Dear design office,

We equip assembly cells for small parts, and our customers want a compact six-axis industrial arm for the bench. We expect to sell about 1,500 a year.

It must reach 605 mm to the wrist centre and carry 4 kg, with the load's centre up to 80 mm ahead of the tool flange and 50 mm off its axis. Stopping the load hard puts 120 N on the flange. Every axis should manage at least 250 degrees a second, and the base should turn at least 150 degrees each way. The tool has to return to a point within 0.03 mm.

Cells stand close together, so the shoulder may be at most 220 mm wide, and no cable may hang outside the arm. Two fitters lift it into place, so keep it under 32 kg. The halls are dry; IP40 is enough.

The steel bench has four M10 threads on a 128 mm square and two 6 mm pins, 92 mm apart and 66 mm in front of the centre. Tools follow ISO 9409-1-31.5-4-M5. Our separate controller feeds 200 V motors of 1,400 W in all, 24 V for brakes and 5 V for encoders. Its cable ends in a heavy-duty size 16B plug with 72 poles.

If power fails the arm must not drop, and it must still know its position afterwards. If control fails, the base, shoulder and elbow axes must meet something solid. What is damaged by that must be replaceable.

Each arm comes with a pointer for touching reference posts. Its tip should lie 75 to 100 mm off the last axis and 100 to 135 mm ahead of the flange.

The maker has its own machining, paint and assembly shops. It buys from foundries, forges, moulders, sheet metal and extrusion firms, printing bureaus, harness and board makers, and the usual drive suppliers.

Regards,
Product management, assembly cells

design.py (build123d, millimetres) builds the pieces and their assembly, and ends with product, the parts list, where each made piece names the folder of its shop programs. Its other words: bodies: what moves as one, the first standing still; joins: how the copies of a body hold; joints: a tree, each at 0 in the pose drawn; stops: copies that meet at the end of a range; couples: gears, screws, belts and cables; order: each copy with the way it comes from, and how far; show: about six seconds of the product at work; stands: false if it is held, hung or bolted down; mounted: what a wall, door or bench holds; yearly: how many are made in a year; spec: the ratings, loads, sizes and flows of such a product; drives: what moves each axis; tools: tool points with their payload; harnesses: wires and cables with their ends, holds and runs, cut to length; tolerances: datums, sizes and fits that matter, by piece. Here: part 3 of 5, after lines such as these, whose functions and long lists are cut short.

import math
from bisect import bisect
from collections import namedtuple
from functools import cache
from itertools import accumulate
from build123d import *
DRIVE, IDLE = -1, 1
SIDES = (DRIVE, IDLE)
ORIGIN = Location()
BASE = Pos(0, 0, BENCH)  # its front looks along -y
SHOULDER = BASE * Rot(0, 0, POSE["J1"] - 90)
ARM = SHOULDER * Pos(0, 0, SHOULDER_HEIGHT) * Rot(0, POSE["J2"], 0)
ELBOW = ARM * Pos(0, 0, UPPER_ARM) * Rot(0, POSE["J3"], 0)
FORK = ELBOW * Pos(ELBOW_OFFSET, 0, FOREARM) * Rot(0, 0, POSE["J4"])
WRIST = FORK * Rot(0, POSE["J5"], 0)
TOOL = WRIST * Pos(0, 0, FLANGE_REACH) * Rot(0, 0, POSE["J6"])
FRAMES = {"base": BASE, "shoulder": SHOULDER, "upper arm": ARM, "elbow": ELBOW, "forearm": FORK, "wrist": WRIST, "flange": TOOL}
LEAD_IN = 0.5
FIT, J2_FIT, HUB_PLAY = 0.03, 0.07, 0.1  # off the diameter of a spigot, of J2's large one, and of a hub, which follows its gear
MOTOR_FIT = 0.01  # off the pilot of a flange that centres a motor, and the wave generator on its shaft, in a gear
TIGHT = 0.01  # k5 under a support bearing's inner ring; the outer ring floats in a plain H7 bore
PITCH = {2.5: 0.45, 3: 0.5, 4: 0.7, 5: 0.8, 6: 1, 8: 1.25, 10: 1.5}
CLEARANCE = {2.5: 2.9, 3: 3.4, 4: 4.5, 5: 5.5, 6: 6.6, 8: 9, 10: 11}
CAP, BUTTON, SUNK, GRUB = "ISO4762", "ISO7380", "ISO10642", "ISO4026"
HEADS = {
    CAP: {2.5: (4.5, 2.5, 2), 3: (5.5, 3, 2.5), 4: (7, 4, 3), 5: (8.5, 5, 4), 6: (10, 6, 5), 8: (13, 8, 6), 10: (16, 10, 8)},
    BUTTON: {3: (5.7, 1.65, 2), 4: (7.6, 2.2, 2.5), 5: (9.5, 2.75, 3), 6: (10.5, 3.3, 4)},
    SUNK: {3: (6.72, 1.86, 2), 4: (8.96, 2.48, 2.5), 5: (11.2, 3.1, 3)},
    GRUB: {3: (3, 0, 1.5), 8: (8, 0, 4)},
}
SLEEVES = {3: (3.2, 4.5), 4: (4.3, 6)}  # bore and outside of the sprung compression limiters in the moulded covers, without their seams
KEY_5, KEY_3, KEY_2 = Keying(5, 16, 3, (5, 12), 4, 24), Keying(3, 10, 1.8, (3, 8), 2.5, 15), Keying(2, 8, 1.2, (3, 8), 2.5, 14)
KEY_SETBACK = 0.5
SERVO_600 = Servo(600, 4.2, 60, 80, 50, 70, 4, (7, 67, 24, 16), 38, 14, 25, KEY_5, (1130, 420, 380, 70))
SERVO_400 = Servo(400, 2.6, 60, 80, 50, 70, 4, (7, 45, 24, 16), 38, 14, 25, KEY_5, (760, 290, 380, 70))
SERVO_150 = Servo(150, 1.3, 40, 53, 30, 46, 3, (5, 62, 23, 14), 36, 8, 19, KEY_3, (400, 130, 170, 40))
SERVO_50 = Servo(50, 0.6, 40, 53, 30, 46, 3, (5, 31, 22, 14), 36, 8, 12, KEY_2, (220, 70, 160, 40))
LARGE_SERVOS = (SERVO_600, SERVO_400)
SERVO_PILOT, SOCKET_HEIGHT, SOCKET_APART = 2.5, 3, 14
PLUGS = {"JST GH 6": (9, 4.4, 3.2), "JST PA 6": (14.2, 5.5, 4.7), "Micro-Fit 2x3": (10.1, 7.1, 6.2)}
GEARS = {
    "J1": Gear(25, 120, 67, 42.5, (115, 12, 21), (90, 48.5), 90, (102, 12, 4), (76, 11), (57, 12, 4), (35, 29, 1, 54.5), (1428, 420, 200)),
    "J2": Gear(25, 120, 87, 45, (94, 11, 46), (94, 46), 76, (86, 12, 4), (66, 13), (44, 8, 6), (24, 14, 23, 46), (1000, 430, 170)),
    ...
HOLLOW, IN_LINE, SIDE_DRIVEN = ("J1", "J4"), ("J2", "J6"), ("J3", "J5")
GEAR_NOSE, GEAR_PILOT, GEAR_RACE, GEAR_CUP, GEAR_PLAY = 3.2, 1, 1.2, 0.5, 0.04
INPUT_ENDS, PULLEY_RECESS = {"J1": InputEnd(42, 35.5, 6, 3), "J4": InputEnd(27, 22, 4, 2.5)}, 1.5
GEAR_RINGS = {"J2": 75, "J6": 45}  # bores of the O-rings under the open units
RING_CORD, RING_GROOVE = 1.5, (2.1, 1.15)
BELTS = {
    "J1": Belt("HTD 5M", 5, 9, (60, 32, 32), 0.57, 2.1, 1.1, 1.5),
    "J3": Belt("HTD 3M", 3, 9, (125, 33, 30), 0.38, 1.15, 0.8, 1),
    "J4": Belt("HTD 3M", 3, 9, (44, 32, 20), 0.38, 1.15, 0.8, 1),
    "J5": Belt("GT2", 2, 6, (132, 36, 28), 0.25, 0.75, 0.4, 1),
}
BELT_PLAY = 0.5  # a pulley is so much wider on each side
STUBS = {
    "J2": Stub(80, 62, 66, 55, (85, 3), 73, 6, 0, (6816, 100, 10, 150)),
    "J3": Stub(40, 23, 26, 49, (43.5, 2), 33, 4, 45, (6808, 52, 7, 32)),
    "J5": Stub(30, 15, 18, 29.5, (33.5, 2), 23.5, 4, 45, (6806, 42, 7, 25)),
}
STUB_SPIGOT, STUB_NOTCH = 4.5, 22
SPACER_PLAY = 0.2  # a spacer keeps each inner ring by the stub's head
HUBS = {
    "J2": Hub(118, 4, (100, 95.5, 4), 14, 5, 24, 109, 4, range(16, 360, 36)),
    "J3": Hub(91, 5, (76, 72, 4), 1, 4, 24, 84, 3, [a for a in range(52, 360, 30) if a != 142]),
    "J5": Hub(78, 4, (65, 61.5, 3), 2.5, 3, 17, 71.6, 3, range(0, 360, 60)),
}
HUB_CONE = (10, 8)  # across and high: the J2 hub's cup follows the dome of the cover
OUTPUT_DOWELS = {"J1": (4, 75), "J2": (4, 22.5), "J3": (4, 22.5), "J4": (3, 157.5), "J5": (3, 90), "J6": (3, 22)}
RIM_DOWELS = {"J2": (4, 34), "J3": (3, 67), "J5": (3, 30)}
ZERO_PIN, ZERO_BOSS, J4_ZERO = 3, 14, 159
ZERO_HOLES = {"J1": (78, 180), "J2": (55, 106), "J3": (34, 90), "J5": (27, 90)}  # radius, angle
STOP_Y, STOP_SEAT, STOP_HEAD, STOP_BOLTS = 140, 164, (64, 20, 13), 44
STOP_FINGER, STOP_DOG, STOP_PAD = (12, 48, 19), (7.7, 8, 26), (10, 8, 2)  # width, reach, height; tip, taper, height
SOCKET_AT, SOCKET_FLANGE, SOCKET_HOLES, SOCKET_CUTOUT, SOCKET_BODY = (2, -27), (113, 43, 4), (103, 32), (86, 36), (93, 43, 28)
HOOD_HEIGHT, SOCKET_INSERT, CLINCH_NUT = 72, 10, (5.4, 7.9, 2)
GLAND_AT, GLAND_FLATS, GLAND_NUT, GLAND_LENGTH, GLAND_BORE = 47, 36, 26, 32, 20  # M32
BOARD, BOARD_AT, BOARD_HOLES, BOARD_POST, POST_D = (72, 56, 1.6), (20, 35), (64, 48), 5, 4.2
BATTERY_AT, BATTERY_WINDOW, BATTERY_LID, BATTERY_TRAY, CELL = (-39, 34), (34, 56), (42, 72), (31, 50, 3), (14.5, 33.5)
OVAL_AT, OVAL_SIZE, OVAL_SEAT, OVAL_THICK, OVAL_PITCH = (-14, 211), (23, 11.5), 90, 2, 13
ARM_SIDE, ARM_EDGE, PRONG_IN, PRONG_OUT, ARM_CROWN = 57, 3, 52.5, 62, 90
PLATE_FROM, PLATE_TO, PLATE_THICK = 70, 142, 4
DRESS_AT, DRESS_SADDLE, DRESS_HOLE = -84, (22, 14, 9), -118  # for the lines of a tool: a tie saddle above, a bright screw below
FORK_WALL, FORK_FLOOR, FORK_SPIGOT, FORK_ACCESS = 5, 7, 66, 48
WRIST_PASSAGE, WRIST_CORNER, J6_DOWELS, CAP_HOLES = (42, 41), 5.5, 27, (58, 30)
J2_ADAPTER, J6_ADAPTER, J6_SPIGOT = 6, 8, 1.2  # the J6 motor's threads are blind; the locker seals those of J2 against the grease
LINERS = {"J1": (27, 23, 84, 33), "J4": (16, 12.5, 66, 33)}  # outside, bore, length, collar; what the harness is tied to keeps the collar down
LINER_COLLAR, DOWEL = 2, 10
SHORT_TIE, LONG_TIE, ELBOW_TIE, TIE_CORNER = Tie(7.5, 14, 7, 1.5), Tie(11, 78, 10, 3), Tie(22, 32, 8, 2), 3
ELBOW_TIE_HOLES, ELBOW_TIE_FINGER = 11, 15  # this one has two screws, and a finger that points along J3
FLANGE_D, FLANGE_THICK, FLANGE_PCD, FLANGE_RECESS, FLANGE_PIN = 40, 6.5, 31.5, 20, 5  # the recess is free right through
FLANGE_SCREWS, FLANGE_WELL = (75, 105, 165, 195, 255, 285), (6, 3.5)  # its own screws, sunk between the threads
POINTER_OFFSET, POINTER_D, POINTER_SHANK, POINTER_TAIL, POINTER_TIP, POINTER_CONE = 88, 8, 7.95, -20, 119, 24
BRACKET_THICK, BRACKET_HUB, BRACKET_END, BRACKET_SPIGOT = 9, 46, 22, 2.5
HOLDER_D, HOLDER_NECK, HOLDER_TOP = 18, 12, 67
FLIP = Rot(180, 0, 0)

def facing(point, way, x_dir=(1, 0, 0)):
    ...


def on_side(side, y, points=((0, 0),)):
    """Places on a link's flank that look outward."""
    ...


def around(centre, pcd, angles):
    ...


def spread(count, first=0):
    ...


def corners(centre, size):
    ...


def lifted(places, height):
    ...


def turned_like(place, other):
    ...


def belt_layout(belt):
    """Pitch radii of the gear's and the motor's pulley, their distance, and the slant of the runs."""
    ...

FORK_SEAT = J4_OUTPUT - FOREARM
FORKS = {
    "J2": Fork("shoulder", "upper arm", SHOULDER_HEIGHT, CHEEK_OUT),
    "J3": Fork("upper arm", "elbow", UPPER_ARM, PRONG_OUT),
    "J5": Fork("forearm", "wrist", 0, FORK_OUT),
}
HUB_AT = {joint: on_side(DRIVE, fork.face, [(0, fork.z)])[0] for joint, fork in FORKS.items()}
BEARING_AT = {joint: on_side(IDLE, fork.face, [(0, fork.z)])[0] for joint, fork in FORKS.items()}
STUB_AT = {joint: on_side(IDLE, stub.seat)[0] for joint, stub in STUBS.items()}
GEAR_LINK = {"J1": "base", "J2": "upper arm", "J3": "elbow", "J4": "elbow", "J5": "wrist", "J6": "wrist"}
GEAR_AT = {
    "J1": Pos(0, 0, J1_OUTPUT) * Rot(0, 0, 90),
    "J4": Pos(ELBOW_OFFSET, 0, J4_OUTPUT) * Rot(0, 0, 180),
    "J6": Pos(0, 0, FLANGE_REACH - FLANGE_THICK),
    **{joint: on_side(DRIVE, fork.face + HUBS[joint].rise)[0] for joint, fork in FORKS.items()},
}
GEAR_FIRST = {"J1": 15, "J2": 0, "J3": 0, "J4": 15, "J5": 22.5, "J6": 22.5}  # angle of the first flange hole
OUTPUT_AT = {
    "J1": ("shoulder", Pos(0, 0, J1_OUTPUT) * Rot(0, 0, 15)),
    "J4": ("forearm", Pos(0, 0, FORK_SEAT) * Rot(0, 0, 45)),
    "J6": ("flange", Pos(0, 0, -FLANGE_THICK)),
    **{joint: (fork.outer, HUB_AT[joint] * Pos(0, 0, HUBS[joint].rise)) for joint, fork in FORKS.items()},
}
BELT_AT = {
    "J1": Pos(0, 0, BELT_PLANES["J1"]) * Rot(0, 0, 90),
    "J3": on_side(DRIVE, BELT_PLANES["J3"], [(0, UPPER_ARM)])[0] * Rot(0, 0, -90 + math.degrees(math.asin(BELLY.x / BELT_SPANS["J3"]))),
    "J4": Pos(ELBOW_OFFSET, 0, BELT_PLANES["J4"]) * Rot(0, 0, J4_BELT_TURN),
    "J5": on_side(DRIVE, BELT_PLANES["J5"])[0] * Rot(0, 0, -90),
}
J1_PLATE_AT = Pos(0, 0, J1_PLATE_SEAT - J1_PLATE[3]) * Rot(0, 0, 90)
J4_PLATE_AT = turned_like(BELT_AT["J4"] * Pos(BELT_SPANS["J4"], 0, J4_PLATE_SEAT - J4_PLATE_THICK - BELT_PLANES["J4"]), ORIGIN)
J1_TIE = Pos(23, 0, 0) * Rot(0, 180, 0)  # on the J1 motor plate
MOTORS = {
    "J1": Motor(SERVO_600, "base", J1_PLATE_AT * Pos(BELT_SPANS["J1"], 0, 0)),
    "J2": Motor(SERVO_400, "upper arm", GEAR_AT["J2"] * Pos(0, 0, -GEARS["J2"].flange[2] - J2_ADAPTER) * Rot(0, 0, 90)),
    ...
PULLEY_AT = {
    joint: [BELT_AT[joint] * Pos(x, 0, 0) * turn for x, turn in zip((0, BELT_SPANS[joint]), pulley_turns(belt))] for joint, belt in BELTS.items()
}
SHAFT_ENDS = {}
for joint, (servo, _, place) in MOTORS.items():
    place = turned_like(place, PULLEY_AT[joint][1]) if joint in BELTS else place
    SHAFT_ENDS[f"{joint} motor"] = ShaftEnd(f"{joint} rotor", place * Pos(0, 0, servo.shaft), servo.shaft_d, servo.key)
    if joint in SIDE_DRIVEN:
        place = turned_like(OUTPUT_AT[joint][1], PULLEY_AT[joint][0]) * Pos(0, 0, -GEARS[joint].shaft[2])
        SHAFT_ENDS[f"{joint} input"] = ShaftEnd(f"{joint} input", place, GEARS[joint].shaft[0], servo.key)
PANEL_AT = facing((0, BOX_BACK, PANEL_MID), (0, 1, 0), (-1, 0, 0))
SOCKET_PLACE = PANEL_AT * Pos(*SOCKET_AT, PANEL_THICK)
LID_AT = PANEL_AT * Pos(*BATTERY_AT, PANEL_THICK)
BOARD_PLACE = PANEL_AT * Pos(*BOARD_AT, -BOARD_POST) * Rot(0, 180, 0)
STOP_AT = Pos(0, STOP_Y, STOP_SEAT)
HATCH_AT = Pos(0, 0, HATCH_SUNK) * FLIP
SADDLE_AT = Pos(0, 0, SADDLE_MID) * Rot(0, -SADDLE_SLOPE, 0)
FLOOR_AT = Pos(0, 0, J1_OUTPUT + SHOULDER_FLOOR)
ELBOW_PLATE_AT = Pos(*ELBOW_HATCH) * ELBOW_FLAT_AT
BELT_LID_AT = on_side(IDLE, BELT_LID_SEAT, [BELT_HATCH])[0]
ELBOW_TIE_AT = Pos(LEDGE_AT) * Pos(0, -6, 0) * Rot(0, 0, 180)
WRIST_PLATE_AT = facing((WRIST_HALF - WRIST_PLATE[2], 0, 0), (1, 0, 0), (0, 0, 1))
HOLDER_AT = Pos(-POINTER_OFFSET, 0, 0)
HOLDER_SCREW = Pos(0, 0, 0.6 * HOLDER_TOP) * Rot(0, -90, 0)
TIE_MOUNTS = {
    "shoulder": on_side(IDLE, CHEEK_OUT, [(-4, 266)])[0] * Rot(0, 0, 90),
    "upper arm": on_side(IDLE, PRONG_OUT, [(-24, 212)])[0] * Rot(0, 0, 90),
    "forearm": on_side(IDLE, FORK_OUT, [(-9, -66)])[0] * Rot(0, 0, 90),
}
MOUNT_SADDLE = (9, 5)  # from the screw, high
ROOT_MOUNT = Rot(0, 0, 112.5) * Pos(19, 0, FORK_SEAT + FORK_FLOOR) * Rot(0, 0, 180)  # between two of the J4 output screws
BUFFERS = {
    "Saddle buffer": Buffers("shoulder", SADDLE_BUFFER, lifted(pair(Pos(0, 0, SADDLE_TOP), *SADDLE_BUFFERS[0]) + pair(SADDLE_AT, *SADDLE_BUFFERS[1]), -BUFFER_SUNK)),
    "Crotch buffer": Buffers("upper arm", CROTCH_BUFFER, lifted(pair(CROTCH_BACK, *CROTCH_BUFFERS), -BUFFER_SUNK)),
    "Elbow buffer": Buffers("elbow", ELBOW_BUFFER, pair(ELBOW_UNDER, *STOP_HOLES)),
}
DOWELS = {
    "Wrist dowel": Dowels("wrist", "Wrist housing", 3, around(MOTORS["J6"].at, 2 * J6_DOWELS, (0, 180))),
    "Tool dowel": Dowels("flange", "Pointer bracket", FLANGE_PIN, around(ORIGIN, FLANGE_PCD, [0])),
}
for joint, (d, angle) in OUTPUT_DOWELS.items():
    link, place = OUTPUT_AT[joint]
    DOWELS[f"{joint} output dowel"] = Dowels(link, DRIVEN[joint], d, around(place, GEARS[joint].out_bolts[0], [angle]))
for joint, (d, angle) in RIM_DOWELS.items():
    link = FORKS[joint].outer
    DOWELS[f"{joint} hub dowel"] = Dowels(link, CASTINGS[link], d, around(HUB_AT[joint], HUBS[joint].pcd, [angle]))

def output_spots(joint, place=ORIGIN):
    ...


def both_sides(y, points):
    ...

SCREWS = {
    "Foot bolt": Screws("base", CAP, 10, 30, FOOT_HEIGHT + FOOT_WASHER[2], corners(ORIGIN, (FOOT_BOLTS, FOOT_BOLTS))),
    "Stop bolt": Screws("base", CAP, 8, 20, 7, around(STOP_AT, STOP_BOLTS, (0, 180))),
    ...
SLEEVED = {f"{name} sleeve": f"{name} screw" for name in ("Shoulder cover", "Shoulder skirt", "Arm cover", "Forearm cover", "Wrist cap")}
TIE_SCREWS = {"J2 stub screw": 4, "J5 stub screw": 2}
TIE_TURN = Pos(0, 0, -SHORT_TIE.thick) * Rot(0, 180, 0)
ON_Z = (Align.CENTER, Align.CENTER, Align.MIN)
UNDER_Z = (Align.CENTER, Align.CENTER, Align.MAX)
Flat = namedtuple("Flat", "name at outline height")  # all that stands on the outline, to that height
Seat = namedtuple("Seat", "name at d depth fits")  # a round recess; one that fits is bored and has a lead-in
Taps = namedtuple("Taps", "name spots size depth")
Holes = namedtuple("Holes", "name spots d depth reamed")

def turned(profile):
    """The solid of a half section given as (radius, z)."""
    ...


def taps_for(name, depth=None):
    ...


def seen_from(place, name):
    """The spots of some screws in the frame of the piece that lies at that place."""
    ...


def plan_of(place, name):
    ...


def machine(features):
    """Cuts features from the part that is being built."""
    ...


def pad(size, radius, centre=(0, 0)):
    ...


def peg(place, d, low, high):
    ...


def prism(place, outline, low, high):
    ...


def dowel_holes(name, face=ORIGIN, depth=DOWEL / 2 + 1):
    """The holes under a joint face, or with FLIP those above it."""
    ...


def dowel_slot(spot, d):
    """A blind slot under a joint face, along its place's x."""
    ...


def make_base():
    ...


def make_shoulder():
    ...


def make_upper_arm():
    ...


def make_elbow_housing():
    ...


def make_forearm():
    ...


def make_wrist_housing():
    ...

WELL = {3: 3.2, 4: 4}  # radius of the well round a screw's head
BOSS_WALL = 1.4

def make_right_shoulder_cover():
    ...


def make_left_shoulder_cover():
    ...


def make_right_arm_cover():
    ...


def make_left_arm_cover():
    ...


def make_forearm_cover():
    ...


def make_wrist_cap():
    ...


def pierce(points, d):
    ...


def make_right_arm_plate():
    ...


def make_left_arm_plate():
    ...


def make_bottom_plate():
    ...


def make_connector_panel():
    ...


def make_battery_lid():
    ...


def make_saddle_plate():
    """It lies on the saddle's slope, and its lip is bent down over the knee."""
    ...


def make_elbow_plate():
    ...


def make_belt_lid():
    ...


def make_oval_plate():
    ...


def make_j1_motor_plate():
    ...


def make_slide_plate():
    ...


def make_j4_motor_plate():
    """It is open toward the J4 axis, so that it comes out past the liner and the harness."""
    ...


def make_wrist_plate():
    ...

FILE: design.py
def stop_outline():
    (width, reach, _), (tip, taper, _) = STOP_FINGER, STOP_DOG
    flank = [(tip / 2, -reach), (width / 2, (width - tip) / 2 / math.tan(math.radians(taper)) - reach), (width / 2, 0)]
    with BuildSketch() as outline:
        RectangleRounded(*STOP_HEAD[:2], 6)
        Polygon(*flank, *[(-x, y) for x, y in flank[::-1]], align=None)
        fillet(outline.vertices().sort_by_distance((0, -STOP_HEAD[1] / 2))[:2], 5.5)
        fillet(outline.vertices().group_by(Axis.Y)[0], 1)
    return outline.face()


def stop_block_cuts():
    """The steps down from the dog to the finger and to the head, and the bolt holes."""
    (length, width, height), (_, reach, high), top, bolts = STOP_HEAD, STOP_FINGER, STOP_DOG[2], SCREWS["Stop bolt"]
    spots, neck = lifted(seen_from(STOP_AT, "Stop bolt"), height), reach - STOP_PAD[0] - 5
    return [
        Flat("finger", Pos(0, 0, high), pad((length + 12, neck + width), 5.5, (0, (width - neck) / 2)), top - high),
        Flat("head", Pos(0, 0, height), pad((length + 12, width + 6), 5.5, (0, 2.5)), high - height),
        Holes("bolts", spots, CLEARANCE[bolts.size], height + 0.5, False),
        *[Seat("counterbore", spot, HEADS[CAP][bolts.size][0] + 1, height - bolts.grip, False) for spot in spots],
    ]


def make_stop_block():
    with BuildPart() as block:
        extrude(stop_outline(), STOP_DOG[2], dir=(0, 0, 1))
        machine(stop_block_cuts())
    return block.part


def tie_bracket(reach, height, width, thick):
    """An angle whose leg the harness is tied to; its foot lies under a screw at the origin."""
    with BuildPart() as bracket:
        with BuildSketch(Plane.XZ):
            toe, heel = -width / 2, reach + thick
            Polygon((toe, 0), (heel, 0), (heel, height), (reach, height), (reach, thick), (toe, thick), align=None)
            fillet(vertices().sort_by_distance((heel, 0))[0], 2 * thick)
            fillet(vertices().sort_by_distance((reach, thick))[0], thick)
        extrude(amount=width / 2, both=True)
        ends = bracket.edges().filter_by(Axis.Z).group_by(Axis.X)[0] + bracket.edges().filter_by(Axis.X).group_by(Axis.Z)[-1]
        fillet(ends, TIE_CORNER)
        Hole(CLEARANCE[3] / 2)
    return bracket.part


def make_short_tie_bracket():
    return tie_bracket(*SHORT_TIE)


def make_long_tie_bracket():
    return tie_bracket(*LONG_TIE)


def elbow_tie_foot():
    return pad((ELBOW_TIE.width, ELBOW_TIE_HOLES + ELBOW_TIE.width), TIE_CORNER)


def elbow_tie_leg(length):
    """The leg, along x up to its end at the origin, with its finger."""
    width = ELBOW_TIE.width
    with BuildSketch() as leg:
        with Locations((-length, 0)):
            Rectangle(length - width / 2, width, align=(Align.MIN, Align.CENTER))
        add(pad((width, ELBOW_TIE_FINGER + width / 2), TIE_CORNER, (-width / 2, width / 4 - ELBOW_TIE_FINGER / 2)))
    return leg.face()


def make_elbow_tie_bracket():
    """Its foot lies under the ledge. The J4 bundle is tied to one side of its leg, the J3 bundle to the other side of its finger."""
    reach, height, width, thick = ELBOW_TIE
    with BuildPart() as bracket:
        with BuildSketch(Plane.XZ):
            heel = reach + thick
            Polygon((0, -thick), (heel, -thick), (heel, 2 * thick), (reach, 2 * thick), (reach, 0), (0, 0), align=None)
            fillet(vertices().sort_by_distance((heel, -thick))[0], 2 * thick)
            fillet(vertices().sort_by_distance((reach, 0))[0], thick)
        extrude(amount=width / 2, both=True)
        add(prism(ORIGIN, elbow_tie_foot(), -thick, 0))
        add(prism(Pos(heel, 0, height) * Rot(0, -90, 0), elbow_tie_leg(height - 2 * thick), 0, thick))
        with Locations(*plan_of(ELBOW_TIE_AT, "Elbow tie screw")):
            Hole(CLEARANCE[3] / 2)
    return bracket.part


# ================================================================ turned pieces
def hub_profile(joint):
    hub, (outside, inside, spigot) = HUBS[joint], HUBS[joint].spigot
    seat, pilot, top = (outside - HUB_PLAY) / 2, GEARS[joint].output[0] / 2, hub.rise + hub.web
    under = [(hub.eye / 2, hub.rise), (pilot, hub.rise), (pilot, hub.rise - 0.7), (pilot + 0.3, hub.rise - GEAR_PILOT)]
    slope, ceiling = HUB_CONE[0] / HUB_CONE[1], hub.rise - GEAR_PILOT
    cone = min(HUB_CONE[1], top - hub.rim)
    hollow = max(0, cone - 3)
    under += [(inside / 2 - slope * hollow, ceiling), (inside / 2, ceiling - hollow), (inside / 2, -spigot)]
    rim = [(seat - LEAD_IN, -spigot), (seat, LEAD_IN - spigot), (seat, 0), (hub.d / 2, 0), (hub.d / 2, hub.rim - LEAD_IN), (hub.d / 2 - LEAD_IN, hub.rim)]
    cup = [(outside / 2, hub.rim), (outside / 2, top - cone), (outside / 2 - slope * cone, top)] if cone else []
    return list(dict.fromkeys([*under, *rim, *cup, (hub.eye / 2, top)]))


def hub_cuts(joint):
    """Bolt and dowel holes, and notches round the bosses of the cover."""
    hub, (pcd, count, size) = HUBS[joint], GEARS[joint].out_bolts
    screws = {"J2": "Shoulder cover screw", "J3": "Arm cover screw", "J5": "Forearm cover screw"}[joint]
    notch = 2 * math.ceil(WELL[SCREWS[screws].size] + BOSS_WALL) + 1
    near = sorted({(round(x, 3), round(y, 3)) for x, y in plan_of(HUB_AT[joint], screws) if math.hypot(x, y) < hub.d / 2 + 5})
    return [
        Holes("output screws", around(Pos(0, 0, hub.rise + hub.web), pcd, spread(count)), CLEARANCE[size], hub.web + 0.5, False),
        Holes("output dowel", around(Pos(0, 0, hub.rise + hub.web), pcd, OUTPUT_DOWELS[joint][1:]), OUTPUT_DOWELS[joint][0], hub.web + 1, True),
        Holes("rim dowel", around(Pos(0, 0, hub.rim), hub.pcd, RIM_DOWELS[joint][1:]), RIM_DOWELS[joint][0], hub.rim + 1, True),
        Holes("rim screws", around(Pos(0, 0, hub.rim), hub.pcd, hub.angles), CLEARANCE[hub.size], hub.rim + 0.5, False),
        *[Seat("notch", Pos(x, y, hub.rim), notch, hub.rim + 0.3, False) for x, y in near],
    ]


def output_hub(joint):
    with BuildPart() as hub:
        add(turned(hub_profile(joint)))
        cuts = hub_cuts(joint)
        machine(cuts)
        if SCREWS[f"{joint} output screw"].standard == SUNK:
            with Locations(*cuts[0].spots):
                CounterSinkHole(CLEARANCE[3] / 2, 3.36, counter_sink_angle=90)
    return hub.part


def make_j2_hub():
    return output_hub("J2")


def make_j3_hub():
    return output_hub("J3")


def make_j5_hub():
    return output_hub("J5")


def stub_profile(joint, stock=0):
    stub = STUBS[joint]
    bore, seat, length = stub.bore / 2, stub.d / 2, FORKS[joint].face - stub.seat
    head, top, pilot = stub.head[0] / 2, length + stub.head[1], length - stub.bearing[2] - 1
    nose, tip, ring = (stub.spigot - (J2_FIT if joint == "J2" else FIT)) / 2, -STUB_SPIGOT, seat + TIGHT / 2 + stock
    spigot = [(bore, tip + LEAD_IN), (bore + LEAD_IN, tip), (nose - LEAD_IN, tip), (nose, tip + LEAD_IN), (nose, 0)]
    journal = [(seat - LEAD_IN, 0), (seat - FIT, LEAD_IN), (seat - FIT, pilot), (ring, pilot + LEAD_IN), (ring, length)]
    return [*spigot, *journal, (head, length), (head, top), (bore + LEAD_IN, top), (bore, top - LEAD_IN)]


def stub_cuts(joint):
    """Bolt holes, and at J2 a notch in the spigot where the harness leaves it."""
    name = f"{joint} stub screw"
    holes = Holes("screws", [spot * FLIP for spot in seen_from(STUB_AT[joint], name)], CLEARANCE[3], SCREWS[name].grip + 0.5, False)
    notch = Seat("way for the harness", Pos(0, -STUBS[joint].bore / 2, -STUB_SPIGOT) * FLIP, STUB_NOTCH, STUB_SPIGOT, False)
    return [holes, notch] if joint == "J2" else [holes]


def turned_piece(profile, cuts=()):
    with BuildPart() as piece:
        with BuildSketch(Plane.XZ):
            Polygon(*profile, align=None)
        revolve(axis=Axis.Z)
        machine(cuts)
    return piece.part


def make_j2_stub():
    return turned_piece(stub_profile("J2"), stub_cuts("J2"))


def make_j3_stub():
    return turned_piece(stub_profile("J3"), stub_cuts("J3"))


def make_j5_stub():
    return turned_piece(stub_profile("J5"), stub_cuts("J5"))


def spacer_profile(joint):
    stub = STUBS[joint]
    bore, rim, length = (stub.d + SPACER_PLAY) / 2, stub.head[0] / 2, FORKS[joint].face - stub.seat - stub.bearing[2] - SPACER_PLAY
    return [(bore, 0), (rim, 0), (rim, length), (bore, length)]


def make_j2_spacer():
    return turned_piece(spacer_profile("J2"))


def make_j3_spacer():
    return turned_piece(spacer_profile("J3"))


def make_j5_spacer():
    return turned_piece(spacer_profile("J5"))


def spigot_radius(joint):
    """A motor flange's spigot in the bore of its gear's circular spline."""
    return spline_sizes(joint)[0] + 0.1 - MOTOR_FIT / 2


def adapter_profile(joint, thick):
    rim, bore = (GEARS[joint].flange[0] - (MOTOR_FIT if joint == "J2" else FIT)) / 2, MOTORS[joint].servo.pilot / 2
    pilot, top, (wide, deep) = spigot_radius(joint), thick + J6_SPIGOT, RING_GROOVE
    groove = [(bore, deep + 0.2), (bore + 0.2, deep), (bore + wide, deep), (bore + wide, 0)]
    outside = [*groove, (rim - LEAD_IN, 0), (rim, LEAD_IN), (rim, thick - LEAD_IN), (rim - LEAD_IN, thick)]
    spigot = [(pilot, thick), (pilot, top - 0.3), (pilot - 0.3, top), (bore, top)]
    return outside + (spigot if joint == "J6" else [(bore, thick)])


def adapter_cuts(joint, thick):
    servo, (pcd, count, size), top = MOTORS[joint].servo, GEARS[joint].bolts, FLIP
    depth = taps_for("J6 motor screw").depth if joint == "J6" else thick + 1.5
    cuts = [
        Holes("gear screws", around(top, pcd, spread(count, GEAR_FIRST[joint])), CLEARANCE[size], thick + 0.5, False),
        Taps("motor screws", around(top, servo.pcd, spread(4, 45)), servo.screw, depth),
    ]
    if joint == "J6":
        d, (first, second) = DOWELS["Wrist dowel"].d, around(top, 2 * J6_DOWELS, (0, 180))
        cuts += [Holes("dowel", [first], d, thick + 1.5, True), dowel_slot(second, d)]
    return cuts


def make_j2_motor_flange():
    return turned_piece(adapter_profile("J2", J2_ADAPTER), adapter_cuts("J2", J2_ADAPTER))


def make_j6_motor_flange():
    return turned_piece(adapter_profile("J6", J6_ADAPTER), adapter_cuts("J6", J6_ADAPTER))


def liner_profile(joint):
    """A cable liner hangs from its collar at z = 0; its neck is 0.05 tight in the link."""
    outside, bore, length, collar = LINERS[joint]
    tube, neck = outside / 2 - 0.2, outside / 2 + 0.025
    shank = [(tube, -length), (tube, -8), (neck, -6.5), (neck, -LINER_COLLAR), (collar / 2, -LINER_COLLAR), (collar / 2, 0)]
    return [(bore / 2, 2 - length), (bore / 2 + 0.6, -length), *shank, (bore / 2 + 1.5, 0), (bore / 2, -1.5)]


def make_j1_liner():
    return turned_piece(liner_profile("J1"))


def make_j4_liner():
    return turned_piece(liner_profile("J4"))

def flange_profile():
    rim, pilot, recess, back = FLANGE_D / 2, GEARS["J6"].output[0] / 2, FLANGE_RECESS / 2, -FLANGE_THICK - GEAR_PILOT
    behind = [(recess, -FLANGE_THICK), (pilot, -FLANGE_THICK), (pilot, back + 0.3), (pilot + 0.3, back), (rim, back)]
    return [*behind, (rim, -LEAD_IN), (rim - LEAD_IN, 0), (recess + LEAD_IN, 0), (recess, -LEAD_IN)]


def flange_cuts():
    spots, through = output_spots("J6"), FLANGE_THICK + GEAR_PILOT + 1
    return [
        taps_for("Tool screw", through + 1),
        dowel_holes("Tool dowel", depth=through),
        dowel_holes("J6 output dowel", Pos(0, 0, FLANGE_THICK), through),
        Holes("output screws", spots, CLEARANCE[3], through, False),
        *[Seat("counterbore", spot, *FLANGE_WELL, False) for spot in spots],
    ]


def make_tool_flange():
    return turned_piece(flange_profile(), flange_cuts())


# ================================================================ the pointer
def bracket_outline():
    hub, end = BRACKET_HUB / 2, BRACKET_END / 2
    slant = math.asin((hub - end) / POINTER_OFFSET)
    with BuildSketch() as outline:
        with BuildLine():
            a, b = (-hub * math.sin(slant), hub * math.cos(slant)), (-POINTER_OFFSET - end * math.sin(slant), end * math.cos(slant))
            ThreePointArc((a[0], -a[1]), (hub, 0), a)
            Line(a, b)
            ThreePointArc(b, (-POINTER_OFFSET - end, 0), (b[0], -b[1]))
            Line((b[0], -b[1]), (a[0], -a[1]))
        make_face()
    return outline.face()


def bracket_cuts():
    screws, top = SCREWS["Tool screw"], Pos(0, 0, BRACKET_THICK)
    spots = lifted(screws.spots, BRACKET_THICK)
    return [
        Holes("tool screws", spots, CLEARANCE[5], BRACKET_THICK + 0.5, False),
        *[Seat("counterbore", spot, 10, BRACKET_THICK - screws.grip, False) for spot in spots],
        Holes("pin", around(FLIP, FLANGE_PCD, [0]), FLANGE_PIN, DOWEL / 2 + 1, True),
        Holes("holder", [top * HOLDER_AT], HOLDER_NECK, BRACKET_THICK + 1.5, True),
    ]


def make_pointer_bracket():
    with BuildPart() as bracket:
        extrude(bracket_outline(), BRACKET_THICK, dir=(0, 0, 1))
        Cylinder((FLANGE_RECESS - FIT) / 2, BRACKET_SPIGOT, align=UNDER_Z)
        chamfer(bracket.edges().sort_by(Axis.Z)[0], LEAD_IN)
        machine(bracket_cuts())
    return bracket.part


def holder_profile():
    bore, neck, belly = POINTER_D / 2, (HOLDER_NECK + 0.04) / 2, HOLDER_D / 2
    spigot = [(bore, 0), (neck - LEAD_IN, 0), (neck, 1), (neck, BRACKET_THICK), (belly - 2, BRACKET_THICK)]
    return [*spigot, (belly, 0.4 * HOLDER_TOP), (belly, 0.75 * HOLDER_TOP), (belly - 2.5, HOLDER_TOP), (bore, HOLDER_TOP)]


def make_pointer_holder():
    with BuildPart() as holder:
        add(turned(holder_profile()))
        add(peg(HOLDER_SCREW, 3, 0, HOLDER_D), mode=Mode.SUBTRACT)
    return holder.part


def pointer_profile(d=POINTER_SHANK):
    r = d / 2
    return [(0, POINTER_TAIL), (r - 1, POINTER_TAIL), (r, POINTER_TAIL + 1), (r, POINTER_TIP - POINTER_CONE), (0.5, POINTER_TIP), (0, POINTER_TIP)]


def make_pointer():
    return turned_piece(pointer_profile())


# ================================================================ the bare circuit board
def make_encoder_board():
    with BuildPart() as board:
        with BuildSketch():
            RectangleRounded(*BOARD[:2], 2)
            pierce(corners(Location(), BOARD_HOLES), 3.2)
        extrude(amount=BOARD[2])
    return board.part


# ================================================================ bought units
def hexagon(flats):
    return Face(Wire.make_polygon([spot.position for spot in around(Location(), 2 * flats / math.sqrt(3), spread(6))]))


def sink(spots, d, depth):
    """Plain holes in the part that is being built."""
    add([peg(spot, d, -depth, 0) for spot in spots], mode=Mode.SUBTRACT)


def key_place(d, key):
    """The middle of a key's underside, seen from the end of its shaft."""
    return Pos(d / 2 - key.sunk, 0, -KEY_SETBACK - key.length / 2) * Rot(0, 90, 0)


def make_key(key):
    with BuildPart() as bar:
        with BuildSketch():
            SlotOverall(key.length, key.width)
        extrude(amount=key.width)
    return bar.part


def end_tap(key, height):
    size, length = key.screw
    return Taps("end screw", [Pos(0, 0, height)], size, length - key.wall + 2 * PITCH[size])


def key_shaft(d, key, height):
    """The keyway and the end thread of the shaft that is being built, which ends at that height."""
    add(make_key(key).moved(Pos(0, 0, height) * key_place(d, key)), mode=Mode.SUBTRACT)
    sink(*end_tap(key, height)[1:])


def key_hub(d, key, height):
    """The blind bore, keyway and countersink of the hub that is being built, for a shaft that ends at that height."""
    size, low = key.screw[0], -2 * key.length
    (head, high, _), hole = HEADS[SUNK][size], CLEARANCE[size] / 2
    countersink = [(hole, 0), (hole, key.wall - high + hole - size / 2), (head / 2, key.wall), (head / 2, 2 * key.wall), (0, 2 * key.wall)]
    keyway = Solid.make_box(d / 2 - key.sunk + key.width + 0.2, key.width, -low, Plane((0, -key.width / 2, low)))
    for cutter in (turned([(0, low), (d / 2, low), (d / 2, 0), *countersink]), keyway):
        add(cutter.moved(Pos(0, 0, height)), mode=Mode.SUBTRACT)


def socket_pocket(place, plug):
    length, width, depth = PLUGS[plug]
    return Solid.make_box(length, width, depth, Plane((-length / 2, -width / 2, -depth))).moved(place)


def spline_sizes(joint):
    """Radius of a strain wave gear's teeth, and the depths at which they begin and end."""
    gear = GEARS[joint]
    return gear.size * 1.27, gear.cup - 0.35 * gear.size, gear.cup


def race(gear, radius):
    """The vee of the crossed roller bearing, from above."""
    middle = (GEAR_NOSE + gear.output[1]) / 2
    return [(radius, GEAR_RACE - middle), (radius + GEAR_RACE, -middle), (radius, -GEAR_RACE - middle)]


def pulley_taps(joint):
    (_, pcd, count, size), end = INPUT_ENDS[joint], Pos(0, 0, -GEARS[joint].shaft[3]) * FLIP
    return Taps("pulley", around(end, pcd, spread(count)), size, taps_for(f"{joint} pulley screw").depth)


def output_taps(joint):
    return Taps("output", output_spots(joint), GEARS[joint].out_bolts[2], GEARS[joint].output[1] - 0.2)


def make_gear_housing(joint):
    gear, (spline, first, last) = GEARS[joint], spline_sizes(joint)
    (flange, top, seat), (body, depth), (pcd, count, size) = gear.flange, gear.body, gear.bolts
    bore, floor = gear.output[0] / 2 + GEAR_PLAY, gear.output[1] + 0.3
    outside = [(gear.nose / 2 - 0.4, -GEAR_NOSE), (gear.nose / 2, -GEAR_NOSE - 0.4), (gear.nose / 2, -top), (flange / 2, -top), (flange / 2, -seat)]
    outside += [(body / 2, -seat), (body / 2, -depth)] * (depth > seat)
    back = INPUT_ENDS[joint].d / 2 + GEAR_PLAY if joint in HOLLOW else 0
    inside = [(bore, -GEAR_NOSE), *race(gear, bore), (bore, -floor), (spline + 0.6, -floor), (spline + 0.6, -first), (spline + 0.1, -first)]
    inside += [(spline + 0.1, -depth)] if joint in IN_LINE else [(spline + 0.1, -last - 1), (back, -last - 1), (back, -depth)]
    with BuildPart() as housing:
        add(turned(outside + inside[::-1]))
        sink(around(Pos(0, 0, -top), pcd, spread(count, GEAR_FIRST[joint])), CLEARANCE[size], seat - top)
        if joint in IN_LINE:
            inner, (width, deep) = GEAR_RINGS[joint] / 2 - 0.1, RING_GROOVE
            add(turned([(inner, -seat), (inner + width, -seat), (inner + width, deep - seat), (inner, deep - seat)]), mode=Mode.SUBTRACT)
    return housing.part


def make_gear_output(joint):
    """The inner ring of the output bearing, with the flexspline's cup."""
    gear, (spline, _, last) = GEARS[joint], spline_sizes(joint)
    rim, thick = gear.output[0] / 2, gear.output[1]
    eye = gear.shaft[0] / 2 + GEAR_PLAY if gear.shaft[2] < thick else 0
    neck, web = (eye + spline) / 2, thick + 0.8
    ring = [(eye, 0), (rim, 0), *race(gear, rim), (rim, -thick), (neck, -thick), (neck, -web)]
    cup = [(spline, -web), (spline, -last), (spline - GEAR_CUP, -last), (spline - GEAR_CUP, -web - GEAR_CUP), (eye, -web - GEAR_CUP)]
    with BuildPart() as output:
        add(turned(ring + cup))
        sink(*output_taps(joint)[1:])
        machine([dowel_slot(spot, OUTPUT_DOWELS[joint][0]) for spot in around(ORIGIN, gear.out_bolts[0], OUTPUT_DOWELS[joint][1:])])
    return output.part


def make_wave_generator(joint):
    (d, bore, top, depth), (spline, first, last) = GEARS[joint].shaft, spline_sizes(joint)
    with BuildPart() as generator:
        add(peg(ORIGIN, d, -depth, -top))
        add(peg(ORIGIN, 2 * (spline - GEAR_CUP - GEAR_PLAY), -last, -first))
        if joint in HOLLOW:
            add(peg(ORIGIN, INPUT_ENDS[joint].d - FIT, -depth, -last))
            sink(*pulley_taps(joint)[1:])
            Hole(bore / 2)
        elif joint in IN_LINE:
            end = SHAFT_ENDS[f"{joint} motor"]
            key_hub(bore, end.key, (GEAR_AT[joint].inverse() * end.at).position.Z)
        else:
            key_shaft(d, SHAFT_ENDS[f"{joint} input"].key, -top)
    return generator.part


def make_gear_seal(joint):
    lip = GEARS[joint].output[0] / 2
    top = -GEAR_PILOT - 0.4
    return turned_piece([(lip + 0.8, -GEAR_NOSE), (lip + 2.6, -GEAR_NOSE), (lip + 2.6, top - 0.6), (lip + 2, top), (lip - 0.25, top), (lip - 0.25, top - 0.4)])


def make_o_ring(bore):
    with BuildPart() as ring:
        Torus((bore + RING_CORD) / 2, RING_CORD / 2)
    return ring.part


def servo_outline(servo):
    """The section of a motor's body, whose corners leave a way to the flange screws."""
    with BuildSketch() as outline:
        Rectangle(servo.frame, servo.frame)
        across_corners = servo.pcd - HEADS[CAP][servo.screw][0] - 0.6
        Rectangle(across_corners, across_corners, rotation=45, mode=Mode.INTERSECT)
    return outline.face()


def servo_sockets(servo):
    """Mouth and plug of a motor's power and encoder sockets: on the side of the large ones, on the end of the others."""
    _, stator, brake, encoder = accumulate(servo.lengths)
    if servo in LARGE_SERVOS:
        face, plug = facing((servo.frame / 2, 0, -(stator + brake) / 2), (1, 0, 0), (0, 0, 1)), "Micro-Fit 2x3"
    else:
        face, plug = Pos(0, 0, -encoder - SOCKET_HEIGHT) * FLIP, "JST PA 6"
    return [(face * Pos(0, SOCKET_APART / 2, 0), plug), (face * Pos(0, -SOCKET_APART / 2, 0), "JST GH 6")]


def make_servo_stator(servo):
    flange, stator, _, _ = accumulate(servo.lengths)
    with BuildPart() as case:
        with BuildSketch():
            Rectangle(servo.frame, servo.frame)
            Circle(servo.corner / 2, mode=Mode.INTERSECT)
        extrude(amount=-flange)
        add([prism(ORIGIN, servo_outline(servo), -stator, -flange), peg(ORIGIN, servo.pilot, 0, SERVO_PILOT)])
        sink(around(ORIGIN, servo.pcd, spread(4, 45)), CLEARANCE[servo.screw], flange)
        sink([Pos(0, 0, -flange - 2)], servo.frame / 2 + 0.6, stator - flange - 2)
        Hole(servo.shaft_d / 2 + GEAR_PLAY)
    return case.part


def make_servo_rotor(servo):
    flange, stator, brake, _ = accumulate(servo.lengths)
    with BuildPart() as rotor:
        add(peg(ORIGIN, servo.shaft_d, -brake - 5, servo.shaft))
        chamfer(rotor.edges().sort_by(Axis.Z)[-1], 0.3)
        add(peg(ORIGIN, servo.frame / 2, GEAR_PLAY - stator, -flange - 2 - GEAR_PLAY))
        key_shaft(servo.shaft_d, servo.key, servo.shaft)
    return rotor.part


def make_servo_brake(servo):
    _, stator, end, _ = accumulate(servo.lengths)
    with BuildPart() as brake:
        add(prism(ORIGIN, servo_outline(servo), -end, -stator))
        Hole(servo.shaft_d / 2 + GEAR_PLAY)
        if servo in LARGE_SERVOS:
            add([socket_pocket(*socket) for socket in servo_sockets(servo)], mode=Mode.SUBTRACT)
    return brake.part


def make_servo_encoder(servo):
    _, _, brake, end = accumulate(servo.lengths)
    with BuildPart() as encoder:
        add(peg(ORIGIN, servo.encoder_d, -end, -brake))
        fillet(encoder.edges().sort_by(Axis.Z)[0], 2)
        sink([Pos(0, 0, -brake)], servo.shaft_d + 1, 6)
        if servo not in LARGE_SERVOS:
            add(prism(ORIGIN, pad((17, SOCKET_APART + 8), 1.5), -end - SOCKET_HEIGHT, -end))
            add([socket_pocket(*socket) for socket in servo_sockets(servo)], mode=Mode.SUBTRACT)
    return encoder.part


def belt_tooth(belt, play=0):
    """A tooth's corners: along the belt from its middle, and below the pitch line."""
    half = [(0.14 * belt.pitch + play, belt.land + belt.depth + play), (0.34 * belt.pitch + play, belt.land)]
    return [(-along, depth) for along, depth in half[::-1]] + half


def make_belt(joint):
    belt = BELTS[joint]
    large, small, distance, slant = belt_layout(belt)
    run, wrap = distance * math.cos(slant), small * (math.pi - 2 * slant)

    def point(along, depth):
        along %= belt.teeth[0] * belt.pitch
        if along < run + wrap:
            centre, radius, angle, beyond = distance, small, math.pi / 2 - slant, along - run
        else:
            centre, radius, angle, beyond = 0, large, slant - math.pi / 2, along - 2 * run - wrap
        angle, straight = angle - max(beyond, 0) / radius, min(beyond, 0)
        c, s = math.cos(angle), math.sin(angle)
        return centre + (radius - depth) * c + straight * s, (radius - depth) * s - straight * c

    back = [point(along, -belt.back) for along in (0, run, run + wrap, 2 * run + wrap)]
    with BuildPart() as loop:
        with BuildLine() as outside:
            Line(back[0], back[1])
            ThreePointArc(back[1], (distance + small + belt.back, 0), back[2])
            Line(back[2], back[3])
            ThreePointArc(back[3], (-large - belt.back, 0), back[0])
        teeth = Wire.make_polygon([point(k * belt.pitch + along, depth) for k in range(belt.teeth[0]) for along, depth in belt_tooth(belt)])
        add(prism(ORIGIN, Face(outside.wire(), [teeth]), -belt.width / 2, belt.width / 2))
    return loop.part


def pulley_sizes(joint, on_motor):
    """Teeth, pitch radius, bore, and the keyed shaft end that it sits on, if it isn't screwed to a hollow shaft."""
    belt, end = BELTS[joint], SHAFT_ENDS.get(f"{joint} {'motor' if on_motor else 'input'}")
    teeth = belt.teeth[1 + on_motor]
    return teeth, teeth * belt.pitch / math.tau, end.d if end else GEARS[joint].shaft[1], end


def make_pulley(joint, on_motor):
    belt, (teeth, radius, bore, end) = BELTS[joint], pulley_sizes(joint, on_motor)
    half = belt.width / 2 + BELT_PLAY
    top = half + belt.flange + (0 if end else PULLEY_RECESS)
    polar = [(radius - depth, (k * belt.pitch + along) / radius) for k in range(teeth) for along, depth in belt_tooth(belt, 0.05)]
    with BuildPart() as pulley:
        with BuildSketch():
            Polygon(*[(r * math.cos(angle), r * math.sin(angle)) for r, angle in polar], align=None)
        extrude(amount=half, both=True)
        add(peg(FLIP if on_motor else ORIGIN, 2 * (radius + belt.back + 0.3), half, top))
        if end:
            tip = (BELT_AT[joint].inverse() * end.at).position.Z
            add(peg(ORIGIN, end.key.boss, tip - KEY_SETBACK - end.key.length, tip + end.key.wall))
            key_hub(bore, end.key, tip)
        else:
            d, pcd, count, size = INPUT_ENDS[joint]
            sink([Pos(0, 0, top)], d, PULLEY_RECESS)
            sink(around(Pos(0, 0, top - PULLEY_RECESS), pcd, spread(count)), CLEARANCE[size], top + half)
            Hole(bore / 2)
    return pulley.part


def bearing_track(joint, play):
    stub = STUBS[joint]
    _, outside, width, _ = stub.bearing
    land, ball = stub.d / 2 + 0.18 * (outside - stub.d) + play, (outside - stub.d) / 8
    return [(land, 0), (land, ball - width / 2), (land + ball, ball / 2 - width / 2), (land + ball, -ball / 2 - width / 2), (land, -ball - width / 2), (land, -width)]


def make_inner_ring(joint):
    track = bearing_track(joint, 0)
    return turned_piece([(STUBS[joint].d / 2, 0), (STUBS[joint].d / 2, track[-1][1]), *track[::-1]])


def make_outer_ring(joint):
    track, rim = bearing_track(joint, GEAR_PLAY), STUBS[joint].bearing[1] / 2
    return turned_piece([*track, (rim, track[-1][1]), (rim, 0)])


@cache
def make_screw(standard, size, length):
    (d, high, key), r, point = HEADS[standard][size], size / 2, 0.12 * size
    shank = [(0, -length), (r - point, -length), (r, point - length)]
    heads = {
        CAP: [(r, 0), (d / 2, 0), (d / 2, 0.9 * high), (d / 2 - 0.1 * high, high), (0, high)],
        BUTTON: [(r, 0), (d / 2, 0), (d / 2, 0.15 * high)],
        SUNK: [(r, -high), (d / 2, 0), (0, 0)],
        GRUB: [(r, 0), (0, 0)],
    }
    top = high if standard in (CAP, BUTTON) else 0
    with BuildPart() as screw:
        with BuildSketch(Plane.XZ):
            with BuildLine():
                Polyline((0, top), *shank, *heads[standard])
                if standard == BUTTON:
                    RadiusArc(heads[BUTTON][-1], (0.62 * key, high), -0.6 * d)
                    Line((0.62 * key, high), (0, high))
            make_face()
        revolve(axis=Axis.Z)
        add(prism(ORIGIN, hexagon(key), top - 0.6 * key, top), mode=Mode.SUBTRACT)
    return screw.part


def make_sleeve(bore, d, length):
    return turned_piece([(bore / 2, 0), (d / 2, 0), (d / 2, length), (bore / 2, length)])


def make_clinch_nut():
    shank, d, high = CLINCH_NUT
    return turned_piece([(2, -0.9), (shank / 2, -0.9), (shank / 2, 0), (d / 2, 0), (d / 2, high), (2, high)])


def make_dowel(d):
    return turned_piece([(0, 0), (0.4 * d, 0), (d / 2, d / 10), (d / 2, DOWEL - d / 10), (0.4 * d, DOWEL), (0, DOWEL)])


def make_buffer(d, height, size, stud):
    return turned_piece([(0, -stud), (size / 2, -stud), (size / 2, 0), (d / 2, 0), (d / 2, height - 1.5), (3 * d / 8, height), (0, height)])


def make_stop_pad():
    with BuildPart() as cushion:
        Box(*STOP_PAD, align=ON_Z)
    return cushion.part


def make_tie_saddle():
    (length, width, height), seat = DRESS_SADDLE, SCREWS["Tie saddle screw"].grip
    with BuildPart() as saddle:
        add(prism(ORIGIN, pad((length, width), 3), 0, height))
        fillet(saddle.edges().group_by(Axis.Z)[-1], 1.5)
        with Locations(*[(side * 7, 0, seat) for side in SIDES]):
            Box(4, width, 2, align=ON_Z, mode=Mode.SUBTRACT)
        with Locations((0, 0, height)):
            CounterBoreHole(CLEARANCE[4] / 2, WELL[4], height - seat)
    return saddle.part


def make_tie_mount():
    reach, high = MOUNT_SADDLE
    with BuildPart() as mount:
        add(prism(ORIGIN, pad((reach + 9, 8), 2, (reach / 2, 0)), 0, 3))
        add(prism(ORIGIN, pad((9, 6), 1, (reach - 0.5, 0)), 0, high))
        with Locations((reach, 0, 0.8)):
            Box(4.4, 8, high - 2.2, align=ON_Z, mode=Mode.SUBTRACT)
        Hole(CLEARANCE[3] / 2)
    return mount.part


def make_blanking_plug():
    r = FORK_ACCESS / 2
    outside = [(r - 0.5, -FORK_WALL - 2), (r + 0.6, -FORK_WALL - 0.6), (r, -FORK_WALL - 0.2), (r, 0), (r + 1.8, 0), (r + 1, 1.2), (0, 1.2)]
    return turned_piece([(0, -1), (r - 2.5, -1), (r - 2.5, -FORK_WALL - 2), *outside])


def make_zero_plug():
    """It closes a zeroing hole under a cover, and is pulled out for the pin."""
    r = ZERO_PIN / 2
    return turned_piece([(0, -5), (r - 0.4, -5), (r, -4), (r, 0), (2.8, 0), (2.8, 1), (0, 1)])


def connector_shell(height, ear):
    """The outside of the heavy-duty connector's housing or hood, with the ears for its two screws at that height."""
    with BuildPart() as shell:
        add(prism(ORIGIN, pad(SOCKET_BODY[:2], 6), 0, height))
        add(prism(ORIGIN, pad((12, SOCKET_BODY[1] + 20), 4), ear, ear + 6 + 2 * bool(ear)))
    return shell.part


def hood_taps():
    return Taps("hood", seen_from(SOCKET_PLACE, "Hood screw"), 4, 8)


def make_connector():
    with BuildPart() as socket:
        add(connector_shell(SOCKET_BODY[2], SOCKET_BODY[2] - 8))
        add(prism(ORIGIN, pad(SOCKET_FLANGE[:2], 4), 0, SOCKET_FLANGE[2]))
        add(prism(ORIGIN, pad([size - 2 for size in SOCKET_CUTOUT], 2), -SOCKET_INSERT, SOCKET_BODY[2] + SOCKET_INSERT))
        sink(corners(Pos(0, 0, SOCKET_FLANGE[2]), SOCKET_HOLES), CLEARANCE[4], SOCKET_FLANGE[2])
        sink(*hood_taps()[1:])
    return socket.part


def make_connector_hood():
    gland = Pos(SOCKET_BODY[0] / 2, 0, GLAND_AT) * Rot(0, 90, 0)
    with BuildPart() as hood:
        add(connector_shell(HOOD_HEIGHT, 0))
        fillet(hood.edges().group_by(Axis.Z)[-1], 3)
        add(prism(ORIGIN, pad([size - 1.6 for size in SOCKET_CUTOUT], 2), 0, SOCKET_INSERT + 0.2), mode=Mode.SUBTRACT)
        add([prism(gland, hexagon(GLAND_FLATS), 0, GLAND_NUT), peg(gland, GLAND_FLATS - 4, 0, GLAND_LENGTH)])
        sink([gland * Pos(0, 0, GLAND_LENGTH)], GLAND_BORE, GLAND_NUT)
        with Locations(*plan_of(SOCKET_PLACE, "Hood screw")):
            Hole(CLEARANCE[4] / 2)
    return hood.part


def make_battery():
    d, length = CELL
    with BuildPart() as pack:
        add(prism(ORIGIN, pad(BATTERY_TRAY[:2], 3), 0, BATTERY_TRAY[2]))
        with BuildSketch(Plane.XZ):
            with Locations((0, BATTERY_TRAY[2] + d / 2 - 1)):
                SlotOverall(2 * d + 1, d + 0.5)
        extrude(amount=length / 2, both=True)
        sink(lifted(seen_from(LID_AT * FLIP, "Battery screw"), BATTERY_TRAY[2]), CLEARANCE[3], BATTERY_TRAY[2])
    return pack.part


# ================================================================ places in the product
def screw_places(name):
    screws = SCREWS[name]
    lifts = [screws.grip + SHORT_TIE.thick * (TIE_SCREWS.get(name) == k) for k in range(len(screws.spots))]
    return [FRAMES[CARRIERS.get(screws.body, screws.body)] * spot * Pos(0, 0, lift) for spot, lift in zip(screws.spots, lifts)]


def screws_of(name):
    return [(place, make_screw(*SCREWS[name][1:4])) for place in screw_places(name)]


def sleeves_of(name):
    screws = SCREWS[SLEEVED[name]]
    sleeve = make_sleeve(*SLEEVES[screws.size], screws.grip)
    return [(FRAMES[screws.body] * spot, sleeve) for spot in screws.spots]


def dowels_of(name):
    body, _, d, spots = DOWELS[name]
    return [(FRAMES[body] * spot, make_dowel(d)) for spot in lifted(spots, -DOWEL / 2)]


def buffers_of(name):
    body, sizes, spots = BUFFERS[name]
    return [(FRAMES[body] * spot, make_buffer(*sizes)) for spot in spots]


# The links that carry the fast shafts.
CARRIERS = {f"{joint} rotor": motor.link for joint, motor in MOTORS.items()} | {f"{joint} input": MOTORS[joint].link for joint in BELTS}
HOUSINGS = {joint: FRAMES[GEAR_LINK[joint]] * place for joint, place in GEAR_AT.items()}
OUTPUTS = {joint: FRAMES[link] * place for joint, (link, place) in OUTPUT_AT.items()}
STATORS = {joint: FRAMES[motor.link] * motor.at for joint, motor in MOTORS.items()}
PULLEYS = {joint: [FRAMES[MOTORS[joint].link] * place for place in places] for joint, places in PULLEY_AT.items()}
ROTORS = {joint: turned_like(place, PULLEYS[joint][1]) if joint in BELTS else place for joint, place in STATORS.items()}
INPUTS = {joint: turned_like(place, PULLEYS[joint][0] if joint in BELTS else STATORS[joint]) for joint, place in HOUSINGS.items()}
KEYS = {name: FRAMES[CARRIERS[end.body]] * end.at * key_place(end.d, end.key) for name, end in SHAFT_ENDS.items()}
RING_LIFT = Pos(0, 0, RING_GROOVE[1] / 2)
RINGS = {joint: HOUSINGS[joint] * Pos(0, 0, -GEARS[joint].body[1]) * RING_LIFT for joint in GEAR_RINGS}
LONG_TIE_AT = BASE * J1_PLATE_AT * J1_TIE
SHORT_TIES = lifted(screw_places("Floor tie screw") + [screw_places(name)[k] * TIE_TURN for name, k in TIE_SCREWS.items()], -SHORT_TIE.thick)
MOUNTS = [FRAMES[link] * place for link, place in TIE_MOUNTS.items()] + [FORK * ROOT_MOUNT]
ZERO_PLUGS = [FRAMES[fork.outer] * around(BEARING_AT[joint], 2 * ZERO_HOLES[joint][0], [-ZERO_HOLES[joint][1]])[0] for joint, fork in FORKS.items()]
MEDIUM, SMALL = ("J3", "J4"), ("J5", "J6")

if __name__ == "__main__":
    assembly = Compound(
        children=[
            BASE * make_base(),  # Base-1
            SHOULDER * make_shoulder(),  # Shoulder-1
            ARM * make_upper_arm(),  # Upper arm-1
            ELBOW * make_elbow_housing(),  # Elbow housing-1
            FORK * make_forearm(),  # Forearm-1
            WRIST * make_wrist_housing(),  # Wrist housing-1
            SHOULDER * make_right_shoulder_cover(),  # Right shoulder cover-1
            SHOULDER * make_left_shoulder_cover(),  # Left shoulder cover-1
            ARM * make_right_arm_cover(),  # Right arm cover-1
            ARM * make_left_arm_cover(),  # Left arm cover-1
            *[FORK * Rot(0, 0, turn) * make_forearm_cover() for turn in (0, 180)],  # Forearm cover
            WRIST * make_wrist_cap(),  # Wrist cap-1
            ARM * on_side(DRIVE, ARM_SIDE - PLATE_THICK)[0] * make_right_arm_plate(),  # Right arm plate-1
            ARM * on_side(IDLE, ARM_SIDE - PLATE_THICK)[0] * make_left_arm_plate(),  # Left arm plate-1
            BASE * HATCH_AT * make_bottom_plate(),  # Bottom plate-1
            BASE * PANEL_AT * make_connector_panel(),  # Connector panel-1
            BASE * LID_AT * make_battery_lid(),  # Battery lid-1
            SHOULDER * SADDLE_AT * make_saddle_plate(),  # Saddle plate-1
            ELBOW * ELBOW_PLATE_AT * make_elbow_plate(),  # Elbow plate-1
            ELBOW * BELT_LID_AT * make_belt_lid(),  # Belt lid-1
            *[SHOULDER * place * make_oval_plate() for place in both_sides(OVAL_SEAT, [OVAL_AT])],  # Oval plate
            BASE * J1_PLATE_AT * make_j1_motor_plate(),  # J1 motor plate-1
            *[STATORS[joint] * make_slide_plate() for joint in ("J3", "J5")],  # Slide plate
            ELBOW * J4_PLATE_AT * make_j4_motor_plate(),  # J4 motor plate-1
            *[place * make_short_tie_bracket() for place in SHORT_TIES],  # Short tie bracket
            LONG_TIE_AT * make_long_tie_bracket(),  # Long tie bracket-1
            ELBOW * ELBOW_TIE_AT * make_elbow_tie_bracket(),  # Elbow tie bracket-1
            WRIST * WRIST_PLATE_AT * make_wrist_plate(),  # Wrist plate-1
            BASE * STOP_AT * make_stop_block(),  # Stop block-1
            SHOULDER * HUB_AT["J2"] * make_j2_hub(),  # J2 hub-1
            ARM * HUB_AT["J3"] * make_j3_hub(),  # J3 hub-1
            FORK * HUB_AT["J5"] * make_j5_hub(),  # J5 hub-1
            ARM * STUB_AT["J2"] * make_j2_stub(),  # J2 stub-1
            ELBOW * STUB_AT["J3"] * make_j3_stub(),  # J3 stub-1
            WRIST * STUB_AT["J5"] * make_j5_stub(),  # J5 stub-1
            ARM * STUB_AT["J2"] * make_j2_spacer(),  # J2 spacer-1
            ELBOW * STUB_AT["J3"] * make_j3_spacer(),  # J3 spacer-1
            WRIST * STUB_AT["J5"] * make_j5_spacer(),  # J5 spacer-1
            STATORS["J2"] * make_j2_motor_flange(),  # J2 motor flange-1
            STATORS["J6"] * make_j6_motor_flange(),  # J6 motor flange-1
            SHOULDER * FLOOR_AT * make_j1_liner(),  # J1 liner-1
            FORK * Pos(0, 0, FORK_SEAT + FORK_FLOOR) * make_j4_liner(),  # J4 liner-1
            TOOL * make_tool_flange(),  # Tool flange-1
            TOOL * make_pointer_bracket(),  # Pointer bracket-1
            TOOL * HOLDER_AT * make_pointer_holder(),  # Pointer holder-1
            TOOL * HOLDER_AT * make_pointer(),  # Pointer-1
            BASE * BOARD_PLACE * make_encoder_board(),  # Encoder board-1
            HOUSINGS["J1"] * make_gear_housing("J1"),  # J1 gear housing-1
            OUTPUTS["J1"] * make_gear_output("J1"),  # J1 gear output-1
            INPUTS["J1"] * make_wave_generator("J1"),  # J1 wave generator-1
            HOUSINGS["J1"] * make_gear_seal("J1"),  # J1 gear seal-1
            HOUSINGS["J2"] * make_gear_housing("J2"),  # J2 gear housing-1
            OUTPUTS["J2"] * make_gear_output("J2"),  # J2 gear output-1
            INPUTS["J2"] * make_wave_generator("J2"),  # J2 wave generator-1
            HOUSINGS["J2"] * make_gear_seal("J2"),  # J2 gear seal-1
            HOUSINGS["J3"] * make_gear_housing("J3"),  # J3 gear housing-1
            OUTPUTS["J3"] * make_gear_output("J3"),  # J3 gear output-1
            INPUTS["J3"] * make_wave_generator("J3"),  # J3 wave generator-1
            HOUSINGS["J3"] * make_gear_seal("J3"),  # J3 gear seal-1
            HOUSINGS["J4"] * make_gear_housing("J4"),  # J4 gear housing-1
            OUTPUTS["J4"] * make_gear_output("J4"),  # J4 gear output-1
            INPUTS["J4"] * make_wave_generator("J4"),  # J4 wave generator-1
            HOUSINGS["J4"] * make_gear_seal("J4"),  # J4 gear seal-1
            HOUSINGS["J5"] * make_gear_housing("J5"),  # J5 gear housing-1
            OUTPUTS["J5"] * make_gear_output("J5"),  # J5 gear output-1
            INPUTS["J5"] * make_wave_generator("J5"),  # J5 wave generator-1
            HOUSINGS["J5"] * make_gear_seal("J5"),  # J5 gear seal-1
            HOUSINGS["J6"] * make_gear_housing("J6"),  # J6 gear housing-1
            OUTPUTS["J6"] * make_gear_output("J6"),  # J6 gear output-1
            INPUTS["J6"] * make_wave_generator("J6"),  # J6 wave generator-1
            HOUSINGS["J6"] * make_gear_seal("J6"),  # J6 gear seal-1

            STATORS["J1"] * make_servo_stator(SERVO_600),  # Servo 600 W stator-1
            ROTORS["J1"] * make_servo_rotor(SERVO_600),  # Servo 600 W rotor-1
            STATORS["J1"] * make_servo_brake(SERVO_600),  # Servo 600 W brake-1
            STATORS["J1"] * make_servo_encoder(SERVO_600),  # Servo 600 W encoder-1
            STATORS["J2"] * make_servo_stator(SERVO_400),  # Servo 400 W stator-1
            ROTORS["J2"] * make_servo_rotor(SERVO_400),  # Servo 400 W rotor-1
            STATORS["J2"] * make_servo_brake(SERVO_400),  # Servo 400 W brake-1
            STATORS["J2"] * make_servo_encoder(SERVO_400),  # Servo 400 W encoder-1
            *[STATORS[joint] * make_servo_stator(SERVO_150) for joint in MEDIUM],  # Servo 150 W stator
            *[ROTORS[joint] * make_servo_rotor(SERVO_150) for joint in MEDIUM],  # Servo 150 W rotor
            *[STATORS[joint] * make_servo_brake(SERVO_150) for joint in MEDIUM],  # Servo 150 W brake
            *[STATORS[joint] * make_servo_encoder(SERVO_150) for joint in MEDIUM],  # Servo 150 W encoder
            *[STATORS[joint] * make_servo_stator(SERVO_50) for joint in SMALL],  # Servo 50 W stator
            *[ROTORS[joint] * make_servo_rotor(SERVO_50) for joint in SMALL],  # Servo 50 W rotor
            *[STATORS[joint] * make_servo_brake(SERVO_50) for joint in SMALL],  # Servo 50 W brake
            *[STATORS[joint] * make_servo_encoder(SERVO_50) for joint in SMALL],  # Servo 50 W encoder
            PULLEYS["J1"][0] * make_pulley("J1", False),  # J1 input pulley-1
            PULLEYS["J1"][1] * make_pulley("J1", True),  # J1 motor pulley-1
            BASE * BELT_AT["J1"] * make_belt("J1"),  # J1 belt-1
            PULLEYS["J3"][0] * make_pulley("J3", False),  # J3 input pulley-1
            PULLEYS["J3"][1] * make_pulley("J3", True),  # J3 motor pulley-1
            ARM * BELT_AT["J3"] * make_belt("J3"),  # J3 belt-1
            PULLEYS["J4"][0] * make_pulley("J4", False),  # J4 input pulley-1
            PULLEYS["J4"][1] * make_pulley("J4", True),  # J4 motor pulley-1
            ELBOW * BELT_AT["J4"] * make_belt("J4"),  # J4 belt-1
            PULLEYS["J5"][0] * make_pulley("J5", False),  # J5 input pulley-1
            PULLEYS["J5"][1] * make_pulley("J5", True),  # J5 motor pulley-1
            FORK * BELT_AT["J5"] * make_belt("J5"),  # J5 belt-1
            KEYS["J1 motor"] * make_key(KEY_5),  # J1 motor key-1
            KEYS["J2 motor"] * make_key(KEY_5),  # J2 motor key-1
            KEYS["J3 motor"] * make_key(KEY_3),  # J3 motor key-1
            KEYS["J3 input"] * make_key(KEY_3),  # J3 input key-1
            KEYS["J4 motor"] * make_key(KEY_3),  # J4 motor key-1
            KEYS["J5 motor"] * make_key(KEY_2),  # J5 motor key-1
            KEYS["J5 input"] * make_key(KEY_2),  # J5 input key-1
            KEYS["J6 motor"] * make_key(KEY_2),  # J6 motor key-1
            SHOULDER * BEARING_AT["J2"] * make_inner_ring("J2"),  # J2 bearing inner ring-1
